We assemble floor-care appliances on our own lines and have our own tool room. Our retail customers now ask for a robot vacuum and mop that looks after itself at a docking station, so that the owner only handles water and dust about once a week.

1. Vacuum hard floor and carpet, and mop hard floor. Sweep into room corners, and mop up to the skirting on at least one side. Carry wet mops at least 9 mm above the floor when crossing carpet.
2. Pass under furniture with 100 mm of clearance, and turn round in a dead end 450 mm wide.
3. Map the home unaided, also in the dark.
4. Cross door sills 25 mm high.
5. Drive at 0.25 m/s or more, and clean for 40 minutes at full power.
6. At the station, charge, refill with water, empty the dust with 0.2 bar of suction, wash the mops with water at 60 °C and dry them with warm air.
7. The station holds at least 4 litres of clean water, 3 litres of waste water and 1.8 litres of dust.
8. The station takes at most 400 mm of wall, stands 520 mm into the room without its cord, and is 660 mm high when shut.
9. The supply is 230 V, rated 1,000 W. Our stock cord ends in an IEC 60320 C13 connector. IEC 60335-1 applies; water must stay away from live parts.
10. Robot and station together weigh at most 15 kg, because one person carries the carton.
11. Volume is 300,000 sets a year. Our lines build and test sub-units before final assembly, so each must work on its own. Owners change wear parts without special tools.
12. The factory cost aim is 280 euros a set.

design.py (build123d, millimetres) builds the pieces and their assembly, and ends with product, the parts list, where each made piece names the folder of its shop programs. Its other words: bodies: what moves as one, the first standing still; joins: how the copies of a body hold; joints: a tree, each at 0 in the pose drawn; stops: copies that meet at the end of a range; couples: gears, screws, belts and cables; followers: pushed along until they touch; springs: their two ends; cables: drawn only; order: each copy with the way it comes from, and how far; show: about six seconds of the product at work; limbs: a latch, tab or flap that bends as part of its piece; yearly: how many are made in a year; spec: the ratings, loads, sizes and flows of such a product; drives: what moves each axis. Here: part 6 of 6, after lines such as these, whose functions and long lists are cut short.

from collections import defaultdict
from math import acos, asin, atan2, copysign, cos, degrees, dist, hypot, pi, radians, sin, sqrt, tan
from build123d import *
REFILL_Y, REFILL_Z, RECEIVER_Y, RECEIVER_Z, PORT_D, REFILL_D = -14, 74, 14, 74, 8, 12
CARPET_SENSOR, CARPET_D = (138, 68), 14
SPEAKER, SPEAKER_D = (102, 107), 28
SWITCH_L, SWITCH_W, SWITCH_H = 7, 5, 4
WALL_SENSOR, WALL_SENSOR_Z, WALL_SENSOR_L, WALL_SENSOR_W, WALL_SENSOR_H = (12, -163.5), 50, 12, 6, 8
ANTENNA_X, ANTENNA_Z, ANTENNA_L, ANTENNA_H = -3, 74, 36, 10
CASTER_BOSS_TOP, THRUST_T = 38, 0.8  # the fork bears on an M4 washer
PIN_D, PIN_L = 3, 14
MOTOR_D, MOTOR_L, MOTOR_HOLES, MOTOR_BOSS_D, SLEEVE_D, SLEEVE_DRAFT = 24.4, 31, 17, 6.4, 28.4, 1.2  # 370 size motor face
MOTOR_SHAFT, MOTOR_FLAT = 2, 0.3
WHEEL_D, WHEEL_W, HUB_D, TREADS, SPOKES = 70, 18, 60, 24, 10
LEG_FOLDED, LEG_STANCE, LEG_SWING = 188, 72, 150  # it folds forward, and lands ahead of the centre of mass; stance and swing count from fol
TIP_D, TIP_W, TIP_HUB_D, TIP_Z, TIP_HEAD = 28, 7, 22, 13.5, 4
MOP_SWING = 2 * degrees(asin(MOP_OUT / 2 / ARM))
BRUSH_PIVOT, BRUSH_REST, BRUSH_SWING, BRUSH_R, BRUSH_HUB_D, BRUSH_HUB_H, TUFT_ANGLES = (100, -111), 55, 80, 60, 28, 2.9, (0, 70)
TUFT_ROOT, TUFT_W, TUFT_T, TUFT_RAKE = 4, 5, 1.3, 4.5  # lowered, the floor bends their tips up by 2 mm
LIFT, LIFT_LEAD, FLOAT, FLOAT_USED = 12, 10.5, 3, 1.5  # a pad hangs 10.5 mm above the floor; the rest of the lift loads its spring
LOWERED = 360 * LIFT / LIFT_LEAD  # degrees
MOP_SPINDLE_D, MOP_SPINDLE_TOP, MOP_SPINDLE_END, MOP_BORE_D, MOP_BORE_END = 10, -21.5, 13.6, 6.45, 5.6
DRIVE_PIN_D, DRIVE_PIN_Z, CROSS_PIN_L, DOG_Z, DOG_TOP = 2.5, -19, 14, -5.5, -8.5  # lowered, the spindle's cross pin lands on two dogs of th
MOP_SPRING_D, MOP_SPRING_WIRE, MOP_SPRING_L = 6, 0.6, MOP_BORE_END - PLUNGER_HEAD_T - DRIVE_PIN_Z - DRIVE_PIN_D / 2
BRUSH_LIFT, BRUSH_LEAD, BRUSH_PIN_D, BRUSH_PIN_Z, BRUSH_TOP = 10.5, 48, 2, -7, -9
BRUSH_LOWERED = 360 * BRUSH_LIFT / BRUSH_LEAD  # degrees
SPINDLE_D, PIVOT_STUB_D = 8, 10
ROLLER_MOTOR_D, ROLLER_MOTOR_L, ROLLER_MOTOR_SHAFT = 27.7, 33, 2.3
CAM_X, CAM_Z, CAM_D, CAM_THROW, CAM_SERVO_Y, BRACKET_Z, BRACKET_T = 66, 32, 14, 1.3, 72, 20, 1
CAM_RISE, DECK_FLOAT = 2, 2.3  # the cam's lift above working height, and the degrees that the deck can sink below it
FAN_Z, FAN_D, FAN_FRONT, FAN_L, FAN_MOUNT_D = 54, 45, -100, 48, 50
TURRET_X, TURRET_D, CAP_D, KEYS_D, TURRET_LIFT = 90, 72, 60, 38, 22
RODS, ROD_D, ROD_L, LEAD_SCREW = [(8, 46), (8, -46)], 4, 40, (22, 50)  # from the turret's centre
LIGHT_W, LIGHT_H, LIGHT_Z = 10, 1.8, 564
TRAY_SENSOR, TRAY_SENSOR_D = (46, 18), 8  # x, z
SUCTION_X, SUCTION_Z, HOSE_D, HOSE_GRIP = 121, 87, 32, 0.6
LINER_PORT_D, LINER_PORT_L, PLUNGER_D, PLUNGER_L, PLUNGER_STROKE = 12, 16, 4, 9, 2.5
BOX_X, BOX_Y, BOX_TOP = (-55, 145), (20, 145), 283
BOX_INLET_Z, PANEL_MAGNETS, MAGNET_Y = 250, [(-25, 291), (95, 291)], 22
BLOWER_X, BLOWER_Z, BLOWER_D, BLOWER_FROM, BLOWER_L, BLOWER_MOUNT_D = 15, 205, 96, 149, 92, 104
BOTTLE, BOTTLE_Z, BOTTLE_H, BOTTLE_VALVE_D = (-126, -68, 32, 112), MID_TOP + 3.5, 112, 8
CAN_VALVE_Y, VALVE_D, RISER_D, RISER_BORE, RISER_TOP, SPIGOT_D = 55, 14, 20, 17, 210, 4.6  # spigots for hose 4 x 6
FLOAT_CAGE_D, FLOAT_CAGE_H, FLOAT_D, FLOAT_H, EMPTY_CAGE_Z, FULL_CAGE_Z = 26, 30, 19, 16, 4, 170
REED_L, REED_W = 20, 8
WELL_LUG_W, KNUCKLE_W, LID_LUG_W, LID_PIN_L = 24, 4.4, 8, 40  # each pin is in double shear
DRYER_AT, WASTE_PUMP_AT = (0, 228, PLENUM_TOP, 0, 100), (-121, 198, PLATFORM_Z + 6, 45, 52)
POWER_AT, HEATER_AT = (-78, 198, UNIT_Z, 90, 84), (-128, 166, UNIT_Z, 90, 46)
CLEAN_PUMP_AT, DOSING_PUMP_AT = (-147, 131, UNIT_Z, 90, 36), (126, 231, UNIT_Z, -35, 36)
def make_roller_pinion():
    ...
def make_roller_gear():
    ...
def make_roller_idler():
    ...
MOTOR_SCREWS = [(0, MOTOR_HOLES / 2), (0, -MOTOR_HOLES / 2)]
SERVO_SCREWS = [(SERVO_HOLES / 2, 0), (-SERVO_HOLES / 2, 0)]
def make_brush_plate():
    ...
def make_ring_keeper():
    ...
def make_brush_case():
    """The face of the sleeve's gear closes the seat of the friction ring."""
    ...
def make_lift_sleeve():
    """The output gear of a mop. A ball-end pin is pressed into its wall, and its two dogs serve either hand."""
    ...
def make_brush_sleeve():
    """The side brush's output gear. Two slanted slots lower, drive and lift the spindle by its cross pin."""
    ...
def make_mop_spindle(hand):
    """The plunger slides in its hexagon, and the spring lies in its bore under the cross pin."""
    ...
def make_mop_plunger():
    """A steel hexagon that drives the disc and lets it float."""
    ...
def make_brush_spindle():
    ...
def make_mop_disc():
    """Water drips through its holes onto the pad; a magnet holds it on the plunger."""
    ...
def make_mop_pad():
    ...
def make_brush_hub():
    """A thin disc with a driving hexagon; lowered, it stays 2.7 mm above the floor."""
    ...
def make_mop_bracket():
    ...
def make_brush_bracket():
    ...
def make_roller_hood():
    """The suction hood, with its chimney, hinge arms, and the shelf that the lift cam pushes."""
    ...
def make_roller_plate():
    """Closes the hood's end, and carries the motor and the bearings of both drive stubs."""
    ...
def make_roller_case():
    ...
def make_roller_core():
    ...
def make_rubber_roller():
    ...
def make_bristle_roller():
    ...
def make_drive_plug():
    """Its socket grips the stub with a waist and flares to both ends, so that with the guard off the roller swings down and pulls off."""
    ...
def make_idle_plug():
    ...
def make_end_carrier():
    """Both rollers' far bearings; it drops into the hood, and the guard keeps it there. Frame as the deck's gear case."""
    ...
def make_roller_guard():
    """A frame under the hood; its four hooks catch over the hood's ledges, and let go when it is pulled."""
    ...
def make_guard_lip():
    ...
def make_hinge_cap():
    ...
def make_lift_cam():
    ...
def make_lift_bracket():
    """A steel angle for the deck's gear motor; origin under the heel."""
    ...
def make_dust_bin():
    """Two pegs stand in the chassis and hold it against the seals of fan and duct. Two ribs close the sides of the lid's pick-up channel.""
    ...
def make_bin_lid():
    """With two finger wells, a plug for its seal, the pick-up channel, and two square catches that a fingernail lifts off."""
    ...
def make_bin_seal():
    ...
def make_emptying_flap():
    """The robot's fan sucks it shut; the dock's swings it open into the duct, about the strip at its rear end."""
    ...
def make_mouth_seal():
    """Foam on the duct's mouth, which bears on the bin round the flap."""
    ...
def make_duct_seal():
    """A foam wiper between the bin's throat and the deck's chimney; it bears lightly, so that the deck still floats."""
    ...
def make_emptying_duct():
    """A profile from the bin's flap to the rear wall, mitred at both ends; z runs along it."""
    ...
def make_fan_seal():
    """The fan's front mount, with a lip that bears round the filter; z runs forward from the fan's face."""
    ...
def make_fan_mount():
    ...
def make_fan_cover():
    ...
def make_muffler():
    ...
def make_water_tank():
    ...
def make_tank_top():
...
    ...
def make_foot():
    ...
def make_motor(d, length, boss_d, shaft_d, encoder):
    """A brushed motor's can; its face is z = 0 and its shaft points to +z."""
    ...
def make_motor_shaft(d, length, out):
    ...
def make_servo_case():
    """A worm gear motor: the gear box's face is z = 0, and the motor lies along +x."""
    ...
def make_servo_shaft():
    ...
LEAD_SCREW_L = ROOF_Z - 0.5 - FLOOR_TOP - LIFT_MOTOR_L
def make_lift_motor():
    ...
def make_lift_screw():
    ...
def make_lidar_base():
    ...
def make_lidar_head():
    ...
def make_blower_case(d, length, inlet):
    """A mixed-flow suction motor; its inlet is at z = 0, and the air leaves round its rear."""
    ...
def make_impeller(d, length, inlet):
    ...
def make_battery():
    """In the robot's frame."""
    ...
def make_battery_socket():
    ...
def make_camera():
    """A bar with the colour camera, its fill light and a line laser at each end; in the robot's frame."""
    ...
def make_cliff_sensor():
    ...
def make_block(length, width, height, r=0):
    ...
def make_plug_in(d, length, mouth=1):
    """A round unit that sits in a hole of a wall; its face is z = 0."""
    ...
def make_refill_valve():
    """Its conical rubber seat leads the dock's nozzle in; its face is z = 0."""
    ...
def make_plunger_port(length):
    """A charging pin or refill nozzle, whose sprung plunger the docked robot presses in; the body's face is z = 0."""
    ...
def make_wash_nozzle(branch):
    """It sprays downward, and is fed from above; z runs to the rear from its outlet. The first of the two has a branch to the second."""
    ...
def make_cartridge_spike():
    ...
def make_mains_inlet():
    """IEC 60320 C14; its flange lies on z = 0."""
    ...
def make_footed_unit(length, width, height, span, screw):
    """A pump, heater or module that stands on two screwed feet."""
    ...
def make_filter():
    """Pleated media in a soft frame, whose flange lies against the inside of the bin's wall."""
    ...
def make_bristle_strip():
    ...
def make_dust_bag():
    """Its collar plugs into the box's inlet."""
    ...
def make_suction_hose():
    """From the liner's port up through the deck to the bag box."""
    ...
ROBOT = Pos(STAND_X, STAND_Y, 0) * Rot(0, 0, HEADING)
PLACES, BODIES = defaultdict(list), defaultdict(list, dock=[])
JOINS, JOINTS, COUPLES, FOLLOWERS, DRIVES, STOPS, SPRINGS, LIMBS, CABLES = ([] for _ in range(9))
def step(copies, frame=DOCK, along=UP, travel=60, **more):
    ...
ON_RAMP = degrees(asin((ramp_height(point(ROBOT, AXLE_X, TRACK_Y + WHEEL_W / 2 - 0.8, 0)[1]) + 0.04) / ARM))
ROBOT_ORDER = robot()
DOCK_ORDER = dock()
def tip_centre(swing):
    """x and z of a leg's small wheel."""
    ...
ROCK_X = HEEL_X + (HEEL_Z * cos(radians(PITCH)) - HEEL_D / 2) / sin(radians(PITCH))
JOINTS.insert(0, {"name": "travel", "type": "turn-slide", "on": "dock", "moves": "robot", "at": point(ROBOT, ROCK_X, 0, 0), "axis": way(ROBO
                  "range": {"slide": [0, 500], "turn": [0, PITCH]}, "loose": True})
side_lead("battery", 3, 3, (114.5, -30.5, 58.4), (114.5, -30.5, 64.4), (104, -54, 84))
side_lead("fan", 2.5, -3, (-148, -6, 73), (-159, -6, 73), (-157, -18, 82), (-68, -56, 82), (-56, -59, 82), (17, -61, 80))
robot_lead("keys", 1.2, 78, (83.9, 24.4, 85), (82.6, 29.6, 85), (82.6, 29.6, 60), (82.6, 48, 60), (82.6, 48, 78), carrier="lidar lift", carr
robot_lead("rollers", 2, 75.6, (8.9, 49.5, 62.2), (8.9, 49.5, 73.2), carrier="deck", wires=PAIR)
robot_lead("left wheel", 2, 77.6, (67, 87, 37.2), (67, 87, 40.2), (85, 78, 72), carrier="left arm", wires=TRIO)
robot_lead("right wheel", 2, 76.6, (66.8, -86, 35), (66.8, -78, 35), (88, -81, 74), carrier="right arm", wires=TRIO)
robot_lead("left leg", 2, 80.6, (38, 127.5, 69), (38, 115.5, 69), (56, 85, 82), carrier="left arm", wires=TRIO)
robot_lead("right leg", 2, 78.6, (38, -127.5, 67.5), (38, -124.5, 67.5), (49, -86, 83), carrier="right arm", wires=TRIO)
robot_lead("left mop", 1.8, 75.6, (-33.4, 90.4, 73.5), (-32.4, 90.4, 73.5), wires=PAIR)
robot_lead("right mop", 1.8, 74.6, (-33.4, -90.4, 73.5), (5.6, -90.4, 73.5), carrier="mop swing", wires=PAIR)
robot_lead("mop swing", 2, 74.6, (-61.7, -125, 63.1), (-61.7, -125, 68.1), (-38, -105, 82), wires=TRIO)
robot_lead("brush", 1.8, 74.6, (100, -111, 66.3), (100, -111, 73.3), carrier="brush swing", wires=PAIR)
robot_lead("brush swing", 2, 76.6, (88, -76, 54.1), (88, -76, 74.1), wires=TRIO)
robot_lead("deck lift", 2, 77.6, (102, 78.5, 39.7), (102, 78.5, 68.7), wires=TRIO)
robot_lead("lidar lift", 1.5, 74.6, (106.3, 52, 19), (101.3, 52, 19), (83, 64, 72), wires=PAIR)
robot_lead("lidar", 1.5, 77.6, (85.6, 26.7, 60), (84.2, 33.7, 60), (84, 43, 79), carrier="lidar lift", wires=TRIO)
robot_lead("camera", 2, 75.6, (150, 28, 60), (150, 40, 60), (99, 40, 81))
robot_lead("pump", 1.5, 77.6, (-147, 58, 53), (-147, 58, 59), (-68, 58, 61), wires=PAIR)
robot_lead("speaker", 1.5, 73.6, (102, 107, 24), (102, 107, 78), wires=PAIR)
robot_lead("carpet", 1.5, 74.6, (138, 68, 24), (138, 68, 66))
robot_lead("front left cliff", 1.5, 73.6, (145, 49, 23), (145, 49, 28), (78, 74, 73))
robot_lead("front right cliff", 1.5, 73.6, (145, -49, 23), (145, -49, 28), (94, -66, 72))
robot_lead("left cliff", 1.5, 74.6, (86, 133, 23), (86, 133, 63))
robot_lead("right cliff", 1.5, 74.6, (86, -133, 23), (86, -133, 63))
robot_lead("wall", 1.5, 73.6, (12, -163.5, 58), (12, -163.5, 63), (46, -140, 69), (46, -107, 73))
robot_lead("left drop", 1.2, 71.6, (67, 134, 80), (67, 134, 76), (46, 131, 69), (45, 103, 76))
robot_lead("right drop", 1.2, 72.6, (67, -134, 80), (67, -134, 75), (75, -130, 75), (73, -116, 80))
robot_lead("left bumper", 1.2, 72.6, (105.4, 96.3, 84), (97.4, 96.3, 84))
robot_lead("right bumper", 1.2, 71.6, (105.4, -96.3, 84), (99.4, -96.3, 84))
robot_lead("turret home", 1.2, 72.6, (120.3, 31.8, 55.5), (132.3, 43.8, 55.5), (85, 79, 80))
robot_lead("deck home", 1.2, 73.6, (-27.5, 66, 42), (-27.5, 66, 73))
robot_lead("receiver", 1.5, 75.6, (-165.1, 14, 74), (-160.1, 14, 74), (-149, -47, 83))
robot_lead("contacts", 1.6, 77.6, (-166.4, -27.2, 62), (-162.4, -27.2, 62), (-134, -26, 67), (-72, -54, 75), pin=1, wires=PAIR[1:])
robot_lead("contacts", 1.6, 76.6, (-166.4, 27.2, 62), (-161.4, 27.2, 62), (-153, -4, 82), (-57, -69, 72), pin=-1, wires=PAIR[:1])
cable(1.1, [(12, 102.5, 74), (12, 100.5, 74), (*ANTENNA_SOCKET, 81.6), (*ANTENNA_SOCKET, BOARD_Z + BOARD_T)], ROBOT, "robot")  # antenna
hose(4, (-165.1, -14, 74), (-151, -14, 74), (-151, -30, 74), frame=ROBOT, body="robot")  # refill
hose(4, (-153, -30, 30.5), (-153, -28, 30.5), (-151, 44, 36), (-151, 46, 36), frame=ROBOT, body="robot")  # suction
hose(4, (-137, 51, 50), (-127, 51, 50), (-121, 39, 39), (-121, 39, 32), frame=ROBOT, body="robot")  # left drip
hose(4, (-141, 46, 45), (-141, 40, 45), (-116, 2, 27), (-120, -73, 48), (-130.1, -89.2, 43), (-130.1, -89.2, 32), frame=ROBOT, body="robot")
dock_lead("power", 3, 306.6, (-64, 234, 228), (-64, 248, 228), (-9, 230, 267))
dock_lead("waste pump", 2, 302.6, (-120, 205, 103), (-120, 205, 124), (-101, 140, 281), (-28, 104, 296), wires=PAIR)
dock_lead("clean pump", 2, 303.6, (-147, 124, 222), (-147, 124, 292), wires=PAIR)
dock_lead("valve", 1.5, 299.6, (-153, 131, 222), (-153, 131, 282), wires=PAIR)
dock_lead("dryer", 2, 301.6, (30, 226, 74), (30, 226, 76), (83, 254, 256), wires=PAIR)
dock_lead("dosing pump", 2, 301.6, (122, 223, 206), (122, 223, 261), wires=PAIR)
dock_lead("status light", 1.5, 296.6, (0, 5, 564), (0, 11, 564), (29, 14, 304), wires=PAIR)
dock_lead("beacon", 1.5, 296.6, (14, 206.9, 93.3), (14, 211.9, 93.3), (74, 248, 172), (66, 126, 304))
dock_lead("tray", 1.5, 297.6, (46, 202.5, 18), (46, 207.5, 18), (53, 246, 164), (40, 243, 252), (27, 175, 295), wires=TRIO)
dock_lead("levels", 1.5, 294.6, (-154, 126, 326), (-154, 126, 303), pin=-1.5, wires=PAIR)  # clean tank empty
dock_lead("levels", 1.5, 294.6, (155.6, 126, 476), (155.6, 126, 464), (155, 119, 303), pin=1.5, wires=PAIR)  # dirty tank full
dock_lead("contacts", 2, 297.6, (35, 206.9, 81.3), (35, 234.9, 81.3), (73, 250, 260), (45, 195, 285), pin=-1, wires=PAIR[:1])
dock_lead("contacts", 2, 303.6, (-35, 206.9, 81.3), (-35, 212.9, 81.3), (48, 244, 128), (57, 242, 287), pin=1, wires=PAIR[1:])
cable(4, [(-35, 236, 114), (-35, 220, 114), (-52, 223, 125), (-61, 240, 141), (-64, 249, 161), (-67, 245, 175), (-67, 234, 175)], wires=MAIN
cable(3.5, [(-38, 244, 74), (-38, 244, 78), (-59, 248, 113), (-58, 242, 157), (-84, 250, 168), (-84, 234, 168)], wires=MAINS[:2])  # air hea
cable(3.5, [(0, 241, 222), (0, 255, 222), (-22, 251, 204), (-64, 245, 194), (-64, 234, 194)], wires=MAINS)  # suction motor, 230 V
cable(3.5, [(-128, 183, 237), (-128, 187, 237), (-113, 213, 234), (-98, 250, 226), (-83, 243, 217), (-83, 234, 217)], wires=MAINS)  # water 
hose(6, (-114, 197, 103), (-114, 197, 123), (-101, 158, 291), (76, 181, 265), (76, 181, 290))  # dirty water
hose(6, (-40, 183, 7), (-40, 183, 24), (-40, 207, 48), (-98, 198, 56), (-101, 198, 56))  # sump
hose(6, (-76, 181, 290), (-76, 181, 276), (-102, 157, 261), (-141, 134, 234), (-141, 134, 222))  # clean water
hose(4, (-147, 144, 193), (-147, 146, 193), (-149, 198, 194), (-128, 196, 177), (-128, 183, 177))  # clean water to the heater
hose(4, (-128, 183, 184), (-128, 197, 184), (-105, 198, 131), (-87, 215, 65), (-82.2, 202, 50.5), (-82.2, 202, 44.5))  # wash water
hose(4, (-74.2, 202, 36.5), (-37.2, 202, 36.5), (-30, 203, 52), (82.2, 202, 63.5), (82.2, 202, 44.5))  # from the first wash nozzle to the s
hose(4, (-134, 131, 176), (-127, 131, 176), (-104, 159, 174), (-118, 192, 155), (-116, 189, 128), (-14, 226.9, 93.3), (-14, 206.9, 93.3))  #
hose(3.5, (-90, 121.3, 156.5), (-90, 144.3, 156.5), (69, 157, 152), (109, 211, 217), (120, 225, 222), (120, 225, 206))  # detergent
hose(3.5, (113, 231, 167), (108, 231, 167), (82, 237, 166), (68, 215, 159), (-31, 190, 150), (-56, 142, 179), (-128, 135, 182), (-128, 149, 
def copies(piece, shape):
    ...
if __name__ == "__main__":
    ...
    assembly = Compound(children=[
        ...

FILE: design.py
        *copies("Ring keeper", make_ring_keeper()),  # Ring keeper
        *copies("Lift sleeve", make_lift_sleeve()),  # Lift sleeve
        *copies("Left mop spindle", make_mop_spindle(-1)),  # Left mop spindle
        *copies("Right mop spindle", make_mop_spindle(1)),  # Right mop spindle
        *copies("Mop plunger", make_mop_plunger()),  # Mop plunger
        *copies("Mop spring", make_round(MOP_SPRING_D, MOP_SPRING_L, MOP_SPRING_D - 2 * MOP_SPRING_WIRE)),  # Mop spring
        *copies("Mop disc", make_mop_disc()),  # Mop disc
        *copies("Mop pad", make_mop_pad()),  # Mop pad
        *copies("Mop bracket", make_mop_bracket()),  # Mop bracket
        *copies("Brush plate", make_brush_plate()),  # Brush plate
        *copies("Brush case", make_brush_case()),  # Brush case
        *copies("Brush sleeve", make_brush_sleeve()),  # Brush sleeve
        *copies("Brush spindle", make_brush_spindle()),  # Brush spindle
        *copies("Brush hub", make_brush_hub()),  # Brush hub
        *copies("Brush bracket", make_brush_bracket()),  # Brush bracket
        *copies("Roller hood", make_roller_hood()),  # Roller hood
        *copies("Roller plate", make_roller_plate()),  # Roller plate
        *copies("Roller case", make_roller_case()),  # Roller case

        *copies("Roller pinion", make_roller_pinion()),  # Roller pinion
        *copies("Roller gear", make_roller_gear()),  # Roller gear
        *copies("Roller idler", make_roller_idler()),  # Roller idler
        *copies("Roller core", make_roller_core()),  # Roller core
        *copies("Rubber roller", make_rubber_roller()),  # Rubber roller
        *copies("Bristle roller", make_bristle_roller()),  # Bristle roller
        *copies("Drive plug", make_drive_plug()),  # Drive plug
        *copies("Idle plug", make_idle_plug()),  # Idle plug
        *copies("End carrier", make_end_carrier()),  # End carrier
        *copies("Roller guard", make_roller_guard()),  # Roller guard
        *copies("Guard lip", make_guard_lip()),  # Guard lip
        *copies("Hinge cap", make_hinge_cap()),  # Hinge cap
        *copies("Lift cam", make_lift_cam()),  # Lift cam
        *copies("Lift bracket", make_lift_bracket()),  # Lift bracket
        *copies("Dust bin", make_dust_bin()),  # Dust bin
        *copies("Bin lid", make_bin_lid()),  # Bin lid
        *copies("Bin seal", make_bin_seal()),  # Bin seal
        *copies("Mouth seal", make_mouth_seal()),  # Mouth seal
        *copies("Emptying flap", make_emptying_flap()),  # Emptying flap
        *copies("Duct seal", make_duct_seal()),  # Duct seal
        *copies("Emptying duct", make_emptying_duct()),  # Emptying duct
        *copies("Fan seal", make_fan_seal()),  # Fan seal
        *copies("Fan mount", make_fan_mount()),  # Fan mount
        *copies("Fan cover", make_fan_cover()),  # Fan cover
        *copies("Muffler", make_muffler()),  # Muffler
        *copies("Water tank", make_water_tank()),  # Water tank
        *copies("Tank top", make_tank_top()),  # Tank top
        *copies("Turret carriage", make_turret_carriage()),  # Turret carriage
        *copies("Turret cage", make_turret_cage()),  # Turret cage
        *copies("Light ring", make_light_ring()),  # Light ring
        *copies("Turret cap", make_turret_cap()),  # Turret cap
        *copies("Key", make_key()),  # Key
        *copies("Lift clamp", make_lift_clamp()),  # Lift clamp
        *copies("Main board", make_main_board()),  # Main board
        *copies("Key board", make_key_board()),  # Key board
        *copies("Dock board", make_dock_board()),  # Dock board
        *copies("Dock shell", make_dock_shell()),  # Dock shell
        *copies("Dock front", make_dock_front()),  # Dock front
        *copies("Dock panel", make_dock_panel()),  # Dock panel
        *copies("Dock lid", make_dock_lid()),  # Dock lid
        *copies("Dock base", make_dock_base()),  # Dock base
        *copies("Ramp", make_ramp()),  # Ramp
        *copies("Bay liner", make_bay_liner()),  # Bay liner
        *copies("Port seal", make_port_seal()),  # Port seal
        *copies("Wash tray", make_wash_tray()),  # Wash tray
        *copies("Basin knob", make_basin_knob()),  # Basin knob
        *copies("Strainer", make_strainer()),  # Strainer
        *copies("Dock deck", make_dock_deck()),  # Dock deck
        *copies("Bag box", make_bag_box()),  # Bag box
        *copies("Bag door", make_bag_door()),  # Bag door
        *copies("Blower mount", make_blower_mount()),  # Blower mount
        *copies("Blower seal", make_blower_seal()),  # Blower seal
        *copies("Blower cover", make_blower_cover()),  # Blower cover
        *copies("Bottle bay", make_bottle_bay()),  # Bottle bay
        *copies("Power cover", make_power_cover()),  # Power cover
        *copies("Door seal", make_door_seal()),  # Door seal
        *copies("Detergent bottle", make_detergent_bottle()),  # Detergent bottle
        *copies("Bottle cap", make_bottle_cap()),  # Bottle cap
        *copies("Tank well", make_tank_well()),  # Tank well
        *copies("Clean tank", make_dock_tank()),  # Clean tank
        *copies("Dirty tank", make_dock_tank()),  # Dirty tank
        *copies("Tank lid", make_dock_tank_lid()),  # Tank lid
        *copies("Tank handle", make_tank_handle()),  # Tank handle
        *copies("Riser", make_riser()),  # Riser
        *copies("Float cage", make_float_cage()),  # Float cage
        *copies("Float cap", make_float_cap()),  # Float cap
        *copies("Tank seal", make_tank_seal()),  # Tank seal
        *copies("Wheel motor", make_motor(MOTOR_D, MOTOR_L, MOTOR_BOSS_D, MOTOR_SHAFT, True)),  # Wheel motor
        *copies("Wheel motor rotor", make_motor_shaft(MOTOR_SHAFT, MOTOR_L, 7.2)),  # Wheel motor rotor
        *copies("Mop motor", make_motor(MOTOR_D, MOTOR_L, MOTOR_BOSS_D, MOTOR_SHAFT, False)),  # Mop motor
        *copies("Mop motor rotor", make_motor_shaft(MOTOR_SHAFT, MOTOR_L, 7.2)),  # Mop motor rotor
        *copies("Brush motor", make_motor(MOTOR_D, MOTOR_L, MOTOR_BOSS_D, MOTOR_SHAFT, False)),  # Brush motor
        *copies("Brush motor rotor", make_motor_shaft(MOTOR_SHAFT, MOTOR_L, 7.2)),  # Brush motor rotor
        *copies("Roller motor", make_motor(ROLLER_MOTOR_D, ROLLER_MOTOR_L, 10, ROLLER_MOTOR_SHAFT, False)),  # Roller motor
        *copies("Roller motor rotor", make_motor_shaft(ROLLER_MOTOR_SHAFT, ROLLER_MOTOR_L, 12.4)),  # Roller motor rotor
        *copies("Leg motor", make_servo_case()),  # Leg motor
        *copies("Leg motor shaft", make_servo_shaft()),  # Leg motor shaft
        *copies("Swing motor", make_servo_case()),  # Swing motor
        *copies("Swing motor shaft", make_servo_shaft()),  # Swing motor shaft
        *copies("Lift motor", make_lift_motor()),  # Lift motor
        *copies("Lift screw", make_lift_screw()),  # Lift screw
        *copies("Lidar", make_lidar_base()),  # Lidar
        *copies("Lidar head", make_lidar_head()),  # Lidar head
        *copies("Fan", make_blower_case(FAN_D, FAN_L, 26)),  # Fan
        *copies("Fan impeller", make_impeller(FAN_D, FAN_L, 26)),  # Fan impeller
        *copies("Suction motor", make_blower_case(BLOWER_D, BLOWER_L, 42)),  # Suction motor
        *copies("Suction impeller", make_impeller(BLOWER_D, BLOWER_L, 42)),  # Suction impeller
        *copies("Battery", make_battery()),  # Battery
        *copies("Battery socket", make_battery_socket()),  # Battery socket
        *copies("Camera", make_camera()),  # Camera
        *copies("Cliff sensor", make_cliff_sensor()),  # Cliff sensor
        *copies("Wall sensor", make_block(WALL_SENSOR_L, WALL_SENSOR_W, WALL_SENSOR_H)),  # Wall sensor
        *copies("Carpet sensor", make_plug_in(CARPET_D, 10)),  # Carpet sensor
        *copies("Speaker", make_plug_in(SPEAKER_D, 8)),  # Speaker
        *copies("Antenna", make_block(ANTENNA_L, ANTENNA_H, 0.5)),  # Antenna
        *copies("Optical switch", make_block(SWITCH_L, SWITCH_W, SWITCH_H)),  # Optical switch
        *copies("Dock receiver", make_plug_in(PORT_D, 9)),  # Dock receiver
        *copies("Refill valve", make_refill_valve()),  # Refill valve
        *copies("Water pump", make_footed_unit(24, 20, 24, 34, 2.2)),  # Water pump
        *copies("Filter", make_filter()),  # Filter
        *copies("Tuft", make_block(BRUSH_R - TUFT_ROOT, TUFT_W, TUFT_T)),  # Tuft
        *copies("Bristle strip", make_bristle_strip()),  # Bristle strip
        *copies("Power module", make_footed_unit(72, 38, 96, POWER_AT[4], 2.9)),  # Power module
        *copies("Water heater", make_footed_unit(34, 34, 110, HEATER_AT[4], 2.9)),  # Water heater
        *copies("Dryer", make_footed_unit(88, 44, 32, DRYER_AT[4], 2.9)),  # Dryer
        *copies("Waste pump", make_footed_unit(40, 40, 85, WASTE_PUMP_AT[4], 2.9)),  # Waste pump
        *copies("Clean pump", make_footed_unit(26, 26, 66, CLEAN_PUMP_AT[4], 2.9)),  # Clean pump
        *copies("Dosing pump", make_footed_unit(26, 26, 50, DOSING_PUMP_AT[4], 2.9)),  # Dosing pump
        *copies("Charging pin", make_plunger_port(PLUNGER_L)),  # Charging pin
        *copies("Refill nozzle", make_plunger_port(PLUNGER_L + 2)),  # Refill nozzle
        *copies("Tee nozzle", make_wash_nozzle(True)),  # Tee nozzle
        *copies("Elbow nozzle", make_wash_nozzle(False)),  # Elbow nozzle
        *copies("Beacon", make_plug_in(LINER_PORT_D, LINER_PORT_L)),  # Beacon
        *copies("Status light", make_block(LIGHT_W, LIGHT_H, 5, 0.8)),  # Status light
        *copies("Level sensor", make_block(REED_L, REED_W, SWITCH_H)),  # Level sensor
        *copies("Tray sensor", make_round(TRAY_SENSOR_D, 12)),  # Tray sensor
        *copies("Mains inlet", make_mains_inlet()),  # Mains inlet
        *copies("Tank valve", make_plug_in(VALVE_D, 16, 6)),  # Tank valve
        *copies("Cartridge valve", make_plug_in(BOTTLE_VALVE_D, 9, 6)),  # Cartridge valve
        *copies("Cartridge spike", make_cartridge_spike()),  # Cartridge spike
        *copies("Float", make_round(FLOAT_D, FLOAT_H)),  # Float
        *copies("Headed pin", make_headed_pin()),  # Headed pin
        *copies("Caster pin", make_dowel(PIN_D, 20)),  # Caster pin
        *copies("Lift pin", make_ball_pin()),  # Lift pin
        *copies("Guide rod", make_dowel(ROD_D, ROD_L)),  # Guide rod
        *copies("Lid pin", make_dowel(PIN_D, LID_PIN_L)),  # Lid pin
        *copies("Hose clamp", make_round(HOSE_D - 0.9, 6, HOSE_D - 2.3)),  # Hose clamp
        *copies("Dust bag", make_dust_bag()),  # Dust bag
        *copies("Suction hose", make_suction_hose()),  # Suction hose
        *copies("Screw 2.2x6.5", make_tapping_screw(2.2, 6.5)),  # Screw 2.2x6.5
        *copies("Screw 2.2x9.5", make_tapping_screw(2.2, 9.5)),  # Screw 2.2x9.5
        *copies("Screw 2.2x19", make_tapping_screw(2.2, 19)),  # Screw 2.2x19
        *copies("Screw 2.9x9.5", make_tapping_screw(2.9, 9.5)),  # Screw 2.9x9.5
        *copies("Screw 2.9x22", make_tapping_screw(2.9, 22)),  # Screw 2.9x22
        *copies("Screw 3.5x13", make_tapping_screw(3.5, 13)),  # Screw 3.5x13
        *copies("Screw M2x5", make_machine_screw(2, 5)),  # Screw M2x5
        *copies("Screw M3x5", make_machine_screw(3, 5)),  # Screw M3x5
        *copies("Washer", make_round(7, 0.5, 3.2)),  # Washer
        *copies("Thrust washer", make_round(9, THRUST_T, 4.3)),  # Thrust washer
        *copies("Lift nut", make_nut()),  # Lift nut
        *copies("E-clip", make_e_clip()),  # E-clip
        *copies("Gear pin", make_dowel(PIN_D, PIN_L)),  # Gear pin
        *copies("Long gear pin", make_dowel(PIN_D, 18)),  # Long gear pin
        *copies("Idler pin", make_dowel(PIN_D, 8)),  # Idler pin
        *copies("Drive pin", make_dowel(DRIVE_PIN_D, CROSS_PIN_L)),  # Drive pin
        *copies("Brush pin", make_dowel(BRUSH_PIN_D, CROSS_PIN_L)),  # Brush pin
        *copies("Bearing 686 outer ring", make_round(13, 5, 8.3)),  # Bearing 686 outer ring
        *copies("Bearing 686 inner ring", make_round(8.2, 5, 6)),  # Bearing 686 inner ring
        *copies("Bearing 684 outer ring", make_round(9, 4, 5.7)),  # Bearing 684 outer ring
        *copies("Bearing 684 inner ring", make_round(5.6, 4, 4)),  # Bearing 684 inner ring
        *copies("Bearing 6802 outer ring", make_round(24, 5, 18.0)),  # Bearing 6802 outer ring
        *copies("Bearing 6802 inner ring", make_round(17.9, 5, 15)),  # Bearing 6802 inner ring
        *copies("Friction ring", make_o_ring(SPINDLE_D)),  # Friction ring
        *copies("Mop friction ring", make_o_ring(MOP_SPINDLE_D)),  # Mop friction ring
        *copies("Mop magnet", make_round(6, 2)),  # Mop magnet
        *copies("Lid magnet", make_round(6, 2)),  # Lid magnet
        *copies("Panel magnet", make_round(10, 3)),  # Panel magnet
        *copies("Foot", make_foot()),  # Foot
    ])


def made(folder, material, finish, **more):
    return {"folder": folder, "material": material, "finish": finish, **more}


def bought(name, grams, finish, **more):
    return {"bought": name, "grams": grams, "finish": finish, **more}


def thread(d, pitch, at, z0, z1, male=False):
    return {"male": male, "d": d, "pitch": pitch, "from": [*at, z0], "to": [*at, z1]}


MOTOR_THREADS = [thread(3, 0.5, p, 0, -4) for p in MOTOR_SCREWS]
SERVO_THREADS = [thread(2, 0.4, p, 0, -5) for p in SERVO_SCREWS]

PIECES = {
    "Chassis": made("chassis", "ABS", "light grey plastic"),
    "Top frame": made("top_frame", "ABS", "white plastic"),
    "Service plug": made("service_plug", "TPE", "light grey rubber"),
    "Top lid": made("top_lid", "ABS", "white plastic"),
    "Bumper": made("bumper", "ABS", "white plastic"),
    "Sensor window": made("sensor_window", "PC", "#14161c plastic"),
    "Battery cover": made("battery_cover", "ABS", "light grey plastic"),
    "Charging contact": made("charging_contact", "phosphor bronze", "gold", flexible=True),
    "Left wheel arm": made("left_wheel_arm", "PA6-GF30", "dark grey plastic"),
    "Right wheel arm": made("right_wheel_arm", "PA6-GF30", "dark grey plastic"),
    "Left wheel case": made("left_wheel_case", "PA6-GF30", "dark grey plastic"),
    "Right wheel case": made("right_wheel_case", "PA6-GF30", "dark grey plastic"),
    "Pivot block": made("pivot_block", "acetal (POM)", "black plastic"),
    "Arm buffer": made("arm_buffer", "TPU", "black rubber"),
    "Motor pinion": made("motor_pinion", "sintered steel", "steel"),
    "First gear": made("first_gear", "acetal (POM)", "white plastic"),
    "Second gear": made("second_gear", "acetal (POM)", "white plastic"),
    "Output gear": made("output_gear", "acetal (POM)", "white plastic"),
    "Axle": made("axle", "cold-heading steel C10C", "zinc steel"),
    "Wheel hub": made("wheel_hub", "ABS", "light grey plastic"),
    "Tyre": made("tyre", "TPU", "black rubber"),
    "Left leg": made("left_leg", "PA6-GF30", "dark grey plastic"),
    "Right leg": made("right_leg", "PA6-GF30", "dark grey plastic"),
    "Leg cover": made("leg_cover", "PA6-GF30", "dark grey plastic"),
    "Sun gear": made("sun_gear", "sintered steel", "steel"),
    "Leg idler": made("leg_idler", "sintered steel", "steel"),
    "Tip pinion": made("tip_pinion", "sintered steel", "steel"),
    "Tip hub": made("tip_hub", "ABS", "light grey plastic"),
    "Tip tyre": made("tip_tyre", "TPU", "black rubber"),
    "Drive stub": made("drive_stub", "cold-heading steel C10C", "zinc steel"),
    "Tip stub": made("tip_stub", "cold-heading steel C10C", "zinc steel"),
    "Servo pinion": made("servo_pinion", "sintered steel", "steel"),
    "Left wheel spring": made("left_wheel_spring", "stainless steel 304", "stainless steel"),
    "Right wheel spring": made("right_wheel_spring", "stainless steel 304", "stainless steel"),
    "Bumper spring": made("bumper_spring", "stainless steel 304", "stainless steel"),
    "Caster fork": made("caster_fork", "PA6-GF30", "light grey plastic"),
    "Caster wheel": made("caster_wheel", "acetal (POM)", "black plastic"),
    "Caster stem": made("caster_stem", "cold-heading steel C10C", "zinc steel"),
    "Heel fork": made("heel_fork", "PA6-GF30", "light grey plastic"),
    "Heel roller": made("heel_roller", "acetal (POM)", "black plastic"),
    "Mop plate": made("mop_plate", "PA6-GF30", "dark grey plastic"),
    "Mop case": made("mop_case", "PA6-GF30", "dark grey plastic"),
    "Ring keeper": made("ring_keeper", "PA6-GF30", "dark grey plastic"),
    "Lift sleeve": made("lift_sleeve", "acetal (POM)", "white plastic"),
    "Left mop spindle": made("left_mop_spindle", "PA6-GF30", "black plastic"),
    "Right mop spindle": made("right_mop_spindle", "PA6-GF30", "black plastic"),
    "Mop plunger": made("mop_plunger", "cold-heading steel C10C", "zinc steel"),
    "Mop spring": made("mop_spring", "stainless steel 304", "stainless steel"),
    "Mop disc": made("mop_disc", "ABS", "light grey plastic"),
    "Mop pad": made("mop_pad", "felt", "#c9c9c6 fabric"),
    "Mop bracket": made("mop_bracket", "acetal (POM)", "black plastic"),
    "Brush plate": made("brush_plate", "PA6-GF30", "light grey plastic"),
    "Brush case": made("brush_case", "PA6-GF30", "light grey plastic"),
    "Brush sleeve": made("brush_sleeve", "acetal (POM)", "white plastic"),
    "Brush spindle": made("brush_spindle", "PA6-GF30", "black plastic"),
    "Brush hub": made("brush_hub", "PA6", "dark grey plastic"),
    "Brush bracket": made("brush_bracket", "acetal (POM)", "black plastic"),
    "Roller hood": made("roller_hood", "ABS", "dark grey plastic"),
    "Roller plate": made("roller_plate", "PA6-GF30", "dark grey plastic"),
    "Roller case": made("roller_case", "PA6-GF30", "dark grey plastic"),
    "Roller pinion": made("roller_pinion", "sintered steel", "steel"),
    "Roller gear": made("roller_gear", "acetal (POM)", "white plastic"),
    "Roller idler": made("roller_idler", "acetal (POM)", "white plastic"),
    "Roller core": made("roller_core", "ABS", "black plastic"),
    "Rubber roller": made("rubber_roller", "TPU", "#e08a2c rubber"),
    "Bristle roller": made("bristle_roller", "TPU", "dark grey rubber"),
    "Drive plug": made("drive_plug", "ABS", "black plastic"),
    "Idle plug": made("idle_plug", "PA6", "black plastic"),
    "End carrier": made("end_carrier", "acetal (POM)", "black plastic"),
    "Roller guard": made("roller_guard", "ABS", "dark grey plastic"),
    "Guard lip": made("guard_lip", "rubber EPDM", "black rubber"),
    "Hinge cap": made("hinge_cap", "acetal (POM)", "black plastic"),
    "Lift cam": made("lift_cam", "acetal (POM)", "white plastic"),
    "Lift bracket": made("lift_bracket", "galvanised steel DX51D", "zinc steel"),
    "Dust bin": made("dust_bin", "PC", "clear"),
    "Bin lid": made("bin_lid", "ABS", "light grey plastic"),
    "Bin seal": made("bin_seal", "silicone", "light grey rubber"),
    "Mouth seal": made("mouth_seal", "foam", "dark grey foam"),
    "Emptying flap": made("emptying_flap", "rubber EPDM", "black rubber"),
    "Duct seal": made("duct_seal", "foam", "dark grey foam"),
    "Emptying duct": made("emptying_duct", "ABS", "dark grey plastic"),
    "Fan seal": made("fan_seal", "TPE", "black rubber"),
    "Fan mount": made("fan_mount", "TPE", "black rubber"),
    "Fan cover": made("fan_cover", "ABS", "dark grey plastic"),
    "Muffler": made("muffler", "foam", "dark grey foam"),
    "Water tank": made("water_tank", "PP", "#dfe6ea plastic"),
    "Tank top": made("tank_top", "PP", "#dfe6ea plastic"),
    "Turret carriage": made("turret_carriage", "ABS", "black plastic"),
    "Turret cage": made("turret_cage", "PC", "black plastic"),
    "Light ring": made("light_ring", "PC", "#ffffff plastic"),
    "Turret cap": made("turret_cap", "PC", "#9d9a96 paint"),
    "Key": made("key", "PC", "#9d9a96 paint"),
    "Lift clamp": made("lift_clamp", "acetal (POM)", "black plastic"),
    "Main board": made("main_board", "FR4", "green"),
    "Key board": made("key_board", "FR4", "green"),
    "Dock board": made("dock_board", "FR4", "green"),
    "Dock shell": made("dock_shell", "ABS V0", "white plastic"),
    "Dock front": made("dock_front", "ABS", "white plastic"),
    "Dock panel": made("dock_panel", "ABS", "#b3a698 paint"),
    "Dock lid": made("dock_lid", "ABS", "white plastic"),
    "Dock base": made("dock_base", "ABS V0", "white plastic"),
    "Ramp": made("ramp", "ABS", "white plastic"),
    "Bay liner": made("bay_liner", "ABS V0", "white plastic"),
    "Port seal": made("port_seal", "foam", "dark grey foam"),
    "Wash tray": made("wash_tray", "PP", "#e4e4e4 plastic"),
    "Basin knob": made("basin_knob", "acetal (POM)", "black plastic"),
    "Strainer": made("strainer", "PP", "#44463f plastic"),
    "Dock deck": made("dock_deck", "ABS V0", "light grey plastic"),
    "Bag box": made("bag_box", "ABS V0", "light grey plastic"),
    "Bag door": made("bag_door", "ABS", "light grey plastic"),
    "Blower mount": made("blower_mount", "TPE", "black rubber"),
    "Blower seal": made("blower_seal", "foam", "dark grey foam"),
    "Blower cover": made("blower_cover", "ABS V0", "dark grey plastic"),
    "Bottle bay": made("bottle_bay", "ABS V0", "light grey plastic"),
    "Power cover": made("power_cover", "ABS V0", "light grey plastic"),
    "Door seal": made("door_seal", "silicone", "light grey rubber"),
    "Detergent bottle": made("detergent_bottle", "PP", "#dfe6ea plastic"),
    "Bottle cap": made("bottle_cap", "PP", "light grey plastic"),
    "Tank well": made("tank_well", "ABS V0", "white plastic"),
    "Clean tank": made("dock_tank", "ABS", "#dfe6ea plastic"),
    "Dirty tank": made("dock_tank", "ABS", "#6d7072 plastic"),
    "Tank lid": made("tank_lid", "ABS", "light grey plastic"),
    "Tank handle": made("tank_handle", "ABS", "light grey plastic"),
    "Riser": made("riser", "ABS", "light grey plastic"),
    "Float cage": made("float_cage", "ABS", "light grey plastic"),
    "Float cap": made("float_cap", "ABS", "light grey plastic"),
    "Tank seal": made("tank_seal", "silicone", "light grey rubber"),
    "Wheel motor": bought("DC motor 370, 14.4 V 6 W, 4800 rpm, with magnetic encoder", 57, "steel", threads=MOTOR_THREADS),
    "Wheel motor rotor": bought("DC motor 370, 14.4 V 6 W, 4800 rpm, with magnetic encoder", 0.8, "steel"),
    "Mop motor": bought("DC motor 370, 14.4 V 7 W, 10800 rpm", 51, "steel", threads=MOTOR_THREADS),
    "Mop motor rotor": bought("DC motor 370, 14.4 V 7 W, 10800 rpm", 0.8, "steel"),
    "Brush motor": bought("DC motor 370, 14.4 V 3 W, 4000 rpm", 51, "steel", threads=MOTOR_THREADS),
    "Brush motor rotor": bought("DC motor 370, 14.4 V 3 W, 4000 rpm", 0.8, "steel"),
    "Roller motor": bought("DC motor 365, 14.4 V 18 W, 7500 rpm", 76, "steel", threads=MOTOR_THREADS),
    "Roller motor rotor": bought("DC motor 365, 14.4 V 18 W, 7500 rpm", 1.3, "steel"),
    "Leg motor": bought("worm gear motor 14.4 V 5 W, 53 rpm, 0.4 N m, with encoder and slip clutch", 44, "steel", threads=SERVO_THREADS),
    "Leg motor shaft": bought("worm gear motor 14.4 V 5 W, 53 rpm, 0.4 N m, with encoder and slip clutch", 1.6, "steel"),
    "Swing motor": bought("worm gear motor 14.4 V 2 W, 30 rpm, 0.12 N m, with encoder and slip clutch", 38, "steel", threads=SERVO_THREADS),
    "Swing motor shaft": bought("worm gear motor 14.4 V 2 W, 30 rpm, 0.12 N m, with encoder and slip clutch", 1.6, "steel"),
    "Lift motor": bought("N20 gear motor with M4 lead screw, 14.4 V 1 W, 1200 rpm", 10, "steel"),
    "Lift screw": bought("N20 gear motor with M4 lead screw, 14.4 V 1 W, 1200 rpm", 4, "steel", threads=[thread(4, 0.7, (0, 0), 2.5, LEAD_SCREW_L, True)]),
    "Lidar": bought("time-of-flight lidar with its scan motor, 5 V 1.5 W", 30, "black plastic", threads=[thread(2, 0.4, p, 0, 4) for p in LIDAR_SCREWS]),
    "Lidar head": bought("time-of-flight lidar with its scan motor, 5 V 1.5 W", 22, "black plastic"),
    "Fan": bought("brushless suction fan motor with driver, 14.4 V 55 W, 20 kPa", 135, "black plastic"),
    "Fan impeller": bought("brushless suction fan motor with driver, 14.4 V 55 W, 20 kPa", 25, "aluminium"),
    "Suction motor": bought("vacuum motor 230 V 700 W with thermal cut-out", 920, "steel"),
    "Suction impeller": bought("vacuum motor 230 V 700 W with thermal cut-out", 60, "aluminium"),
    "Battery": bought("lithium-ion battery 14.4 V 6.4 Ah, 8 x 18650, with protection, balancing and thermistor", 410, "#2f62a8 plastic"),
    "Battery socket": bought("battery blade connector, 3 ways, 15 A", 2, "black plastic"),
    "Camera": bought("navigation camera module with processor, fill light and two line lasers, 5 V 4 W", 55, "black plastic"),
    "Cliff sensor": bought("infrared cliff sensor 3.3 V", 2, "black plastic"),
    "Wall sensor": bought("infrared wall distance sensor 3.3 V", 2, "black plastic"),
    "Carpet sensor": bought("ultrasonic carpet sensor 3.3 V", 4, "black plastic"),
    "Speaker": bought("loudspeaker 28 mm, 8 ohm 2 W", 9, "black plastic"),
    "Antenna": bought("adhesive 2.4 GHz antenna with U.FL lead", 1, "black plastic"),
    "Optical switch": bought("reflective optical sensor 3.3 V", 0.4, "black plastic"),
    "Dock receiver": bought("infrared transceiver 3.3 V", 1, "black plastic"),
    "Refill valve": bought("check valve with conical silicone seat and 3 mm barb", 1.5, "light grey plastic"),
    "Water pump": bought("peristaltic pump 5 V 1 W, two channels", 32, "light grey plastic"),
    "Filter": bought("pleated filter E11", 9, "white plastic", material="TPE"),
    "Tuft": bought("nylon bristle tuft", 0.2, "#3a322c plastic", flexible=True),
    "Bristle strip": bought("nylon bristle strip", 1.5, "black plastic", flexible=True),
    "Power module": bought("potted power supply 230 V to 20 V 3.25 A, with fuse and three relays", 310, "dark grey plastic"),
    "Water heater": bought("flow heater 230 V 900 W with thermostat, thermal fuse and potted leads", 260, "aluminium"),
    "Dryer": bought("blower 20 V 4 W with PTC heater 230 V 70 W, thermostat and thermal fuse", 240, "black plastic"),
    "Waste pump": bought("diaphragm waste water pump 20 V 12 W", 230, "black plastic"),
    "Clean pump": bought("diaphragm water pump 20 V 5 W with two-way valve", 110, "light grey plastic"),
    "Dosing pump": bought("peristaltic pump 20 V 2 W", 70, "light grey plastic"),
    "Charging pin": bought("sprung charging contact 24 V 3 A, 1 N", 5, "gold"),
    "Refill nozzle": bought("sprung refill nozzle with 3 mm barb, 1.5 N", 4, "light grey plastic"),
    "Tee nozzle": bought("spray nozzle with two 3 mm barbs", 1, "light grey plastic"),
    "Elbow nozzle": bought("spray nozzle with 3 mm barb", 1, "light grey plastic"),
    "Beacon": bought("infrared beacon with 38 kHz receiver, 5 V", 3, "black plastic"),
    "Status light": bought("indicator LED 5 V 20 mA with light pipe", 0.1, "#55585c plastic"),
    "Level sensor": bought("potted reed switch", 1, "black plastic"),
    "Tray sensor": bought("capacitive water level sensor 5 V, potted", 2, "black plastic"),
    "Mains inlet": bought("appliance inlet IEC 60320 C14 with screw flange, 250 V 10 A", 12, "black plastic"),
    "Tank valve": bought("self-closing tank valve, ABS, with silicone seals", 4, "light grey plastic"),
    "Cartridge valve": bought("barbed self-closing cartridge valve with air inlet", 1, "light grey plastic"),
    "Cartridge spike": bought("cartridge spike with 2.5 mm barb", 1, "light grey plastic"),
    "Float": bought("level float with ring magnet", 4, "white plastic"),
    "Headed pin": bought("knurled pin 3 x 10 with flat head", 0.7, "steel"),
    "Caster pin": bought("knurled pin 3 x 20", 1.1, "steel"),
    "Idler pin": bought("hardened pin 3 x 8, knurled at one end", 0.44, "steel"),
    "Lift pin": bought("hardened stainless knurled pin 3 x 3 with ball end", 0.15, "stainless steel"),
    "Drive pin": bought("pin 2.5 x 14, knurled in the middle", 0.54, "steel"),
    "Brush pin": bought("pin 2 x 14, knurled in the middle", 0.34, "steel"),
    "Guide rod": bought("guide pin 4 x 40, knurled at one end", 3.9, "steel"),
    "Lid pin": bought("pin 3 x 40, knurled in the middle", 2.2, "steel"),
    "Hose clamp": bought("stainless band hose clamp 28 to 32 mm, 6 wide", 3, "stainless steel", flexible=True),
    "Dust bag": bought("nonwoven dust bag with collar", 35, "white fabric", material="fabric"),
    "Suction hose": bought("flexible suction hose 28 mm", 45, "dark grey rubber", material="TPE"),
    "Screw 2.2x6.5": {"bought": "TAPPING 2.2x6.5"},
    "Screw 2.2x9.5": {"bought": "TAPPING 2.2x9.5"},
    "Screw 2.2x19": {"bought": "TAPPING 2.2x19"},
    "Screw 2.9x9.5": {"bought": "TAPPING 2.9x9.5"},
    "Screw 2.9x22": {"bought": "TAPPING 2.9x22"},
    "Screw 3.5x13": {"bought": "TAPPING 3.5x13"},
    "Screw M2x5": {"bought": "ISO7045 M2x5"},
    "Screw M3x5": {"bought": "ISO7045 M3x5"},
    "Washer": {"bought": "ISO7089 M3"},
    "Thrust washer": {"bought": "ISO7089 M4"},
    "Lift nut": {"bought": "ISO4032 M4"},
    "E-clip": {"bought": "DIN6799 3.2"},
    "Gear pin": {"bought": "ISO2338 3x14"},
    "Long gear pin": {"bought": "ISO2338 3x18"},
    "Bearing 686 outer ring": {"bought": "BEARING 686"},
    "Bearing 686 inner ring": {"bought": "BEARING 686"},
    "Bearing 684 outer ring": {"bought": "BEARING 684"},
    "Bearing 684 inner ring": {"bought": "BEARING 684"},
    "Bearing 6802 outer ring": {"bought": "BEARING 6802"},
    "Bearing 6802 inner ring": {"bought": "BEARING 6802"},
    "Friction ring": {"bought": "ORING 8x1.5"},
    "Mop friction ring": {"bought": "ORING 10x1.5"},
    "Mop magnet": {"bought": "MAGNET 6x2"},
    "Lid magnet": {"bought": "MAGNET 6x2"},
    "Panel magnet": {"bought": "MAGNET 10x3"},
    "Foot": {"bought": "FOOT 16x2"},
}


def rolled(mm):
    turn = degrees(mm / (WHEEL_D / 2))
    return {"travel.slide": mm, "left wheel": turn, "right wheel": -turn}


def cleaning(turn):
    """The cleaning drives, after so many degrees of the pads."""
    return {"left mop spin": turn, "right mop spin": -turn, "brush spin": -turn, "rear roller": -2 * turn, "fan": 4 * turn, "lidar scan": 2 * turn}


def lowered(share):
    """Pads, side brush and rollers raised (0) or at work (1)."""
    full = {"left mop lift": -LOWERED, "right mop lift": LOWERED, "left mop float": FLOAT_USED, "right mop float": FLOAT_USED,
            "brush lift": BRUSH_LOWERED, "deck lift": degrees(acos(1 - CAM_RISE / CAM_THROW))}
    return {name: share * value for name, value in full.items()}


def on_legs(swing):
    """Both legs at that angle, and the nose lifted so that their small wheels stand on the floor."""
    x, z = tip_centre(swing)
    pitch = degrees(asin(TIP_D / 2 / hypot(x - ROCK_X, z)) - atan2(z, x - ROCK_X))
    return {"left leg": swing, "right leg": -swing, "travel.turn": max(pitch, 0)}


SHOW = [
    {"move": {"lidar lift": TURRET_LIFT, "dock lid": 70, "dock fan": 720}, "seconds": 0.6},
    {"move": rolled(220) | {"left arm": ON_RAMP, "lidar scan": 540, "dock lid": 0}, "seconds": 1},
    {"move": cleaning(LOWERED) | lowered(1), "seconds": 0.6},
    {"move": cleaning(1260) | rolled(330) | {"mop swing": MOP_SWING, "brush swing": -BRUSH_SWING}, "seconds": 1.2, "steady": True},
    {"move": cleaning(1800) | rolled(410) | {"mop swing": 0, "brush swing": 0}, "seconds": 0.9, "steady": True},
    {"move": cleaning(1800 - LOWERED) | lowered(0) | on_legs(15), "seconds": 0.5},
    *({"move": on_legs(swing), "seconds": 0.2, "steady": True} for swing in range(30, LEG_STANCE + 1, 14)),
    {"move": rolled(490) | {"lidar scan": 4320, "lidar lift": 0}, "seconds": 0.8},
]

product = {
    "name": "Robot vacuum and mop with wash dock",
    "yearly": 300000,
    "pieces": PIECES,
    "bodies": dict(BODIES),
    "joins": JOINS,
    "joints": JOINTS,
    "stops": STOPS,
    "couples": COUPLES,
    "followers": FOLLOWERS,
    "springs": SPRINGS,
    "limbs": LIMBS,
    "drives": DRIVES,
    # Rails in the robot
    #   14.4 V, 10 A peak: the battery, by its blade socket and a VH plug. A MAX1873T on the main board charges it at 16.8 V, 1.9 A from the contacts' 20 V, through a 3 A fuse and a diode.
    #   5 V, 3 A: a TPS5430 behind the power switch, which key 1 or the dock closes. 3.3 V, 0.8 A: an AMS1117 behind that.
    # Loads in the robot; each has the lead and the socket of its own name
    #   left and right wheel, left and right leg, mop swing, brush swing, deck lift: a DRV8871 each (1.6 A limit); six cores, with the encoder.
    #   left and right mop, brush (1.65 A limit), rollers (2.75 A limit): a DRV8870 each, whose shunt shows a jam. lidar lift: a DRV8871. Two cores.
    #   fan: 14.4 V, 3.8 A, with its own driver, PWM and speed lines. pump: 5 V, a MOSFET. speaker: a PAM8302. lidar, camera: 5 V and a serial line. antenna: the radio's U.FL socket.
    #   four cliff, two drop, two bumper, wall, carpet, turret home, deck home: 3.3 V, an input of the controller each. receiver: 3.3 V, an input and an output.
    #   keys: the key board's two keys, ring light and three microphones; either key stops all drives.
    # Rails in the dock
    #   230 V, 1000 W: the mains inlet feeds the power module, whose fuse and relays serve suction motor, water heater and air heater, one at a time. The earth core reaches both metal cases.
    #   20 V, 3.25 A: the power module, by the power lead. 5 V and 3.3 V: regulators on the dock board.
    # Loads in the dock
    #   waste pump, clean pump, valve, dosing pump, dryer: 20 V, a MOSFET each. status light: 5 V, a MOSFET. beacon: 5 V, a MOSFET, and an input for the robot's commands.
    #   levels: an input for each tank's reed switch. tray: 5 V, and an input that stops the water.
    #   contacts: 20 V, 1.9 A by a fused high-side switch, which closes only when the robot's 10k is across them.
    "cables": CABLES,
    "order": [*DOCK_ORDER, *ROBOT_ORDER, step("@robot", ROBOT, (1, 0, 0), 400)],
    "show": SHOW,
    "spec": {
        "grams": 13700,
        "volts": 230, "watts": 1000, "hot": {"Water heater-1": 80, "Dryer-1": 55},
        "flows": [{"of": "air", "bar": 0.2, "in": [SUCTION_X, SUCTION_Y + 18, SUCTION_Z], "out": [SUCTION_X, BOX_Y[1], BOX_INLET_Z], "bore": 20}],
    },
}
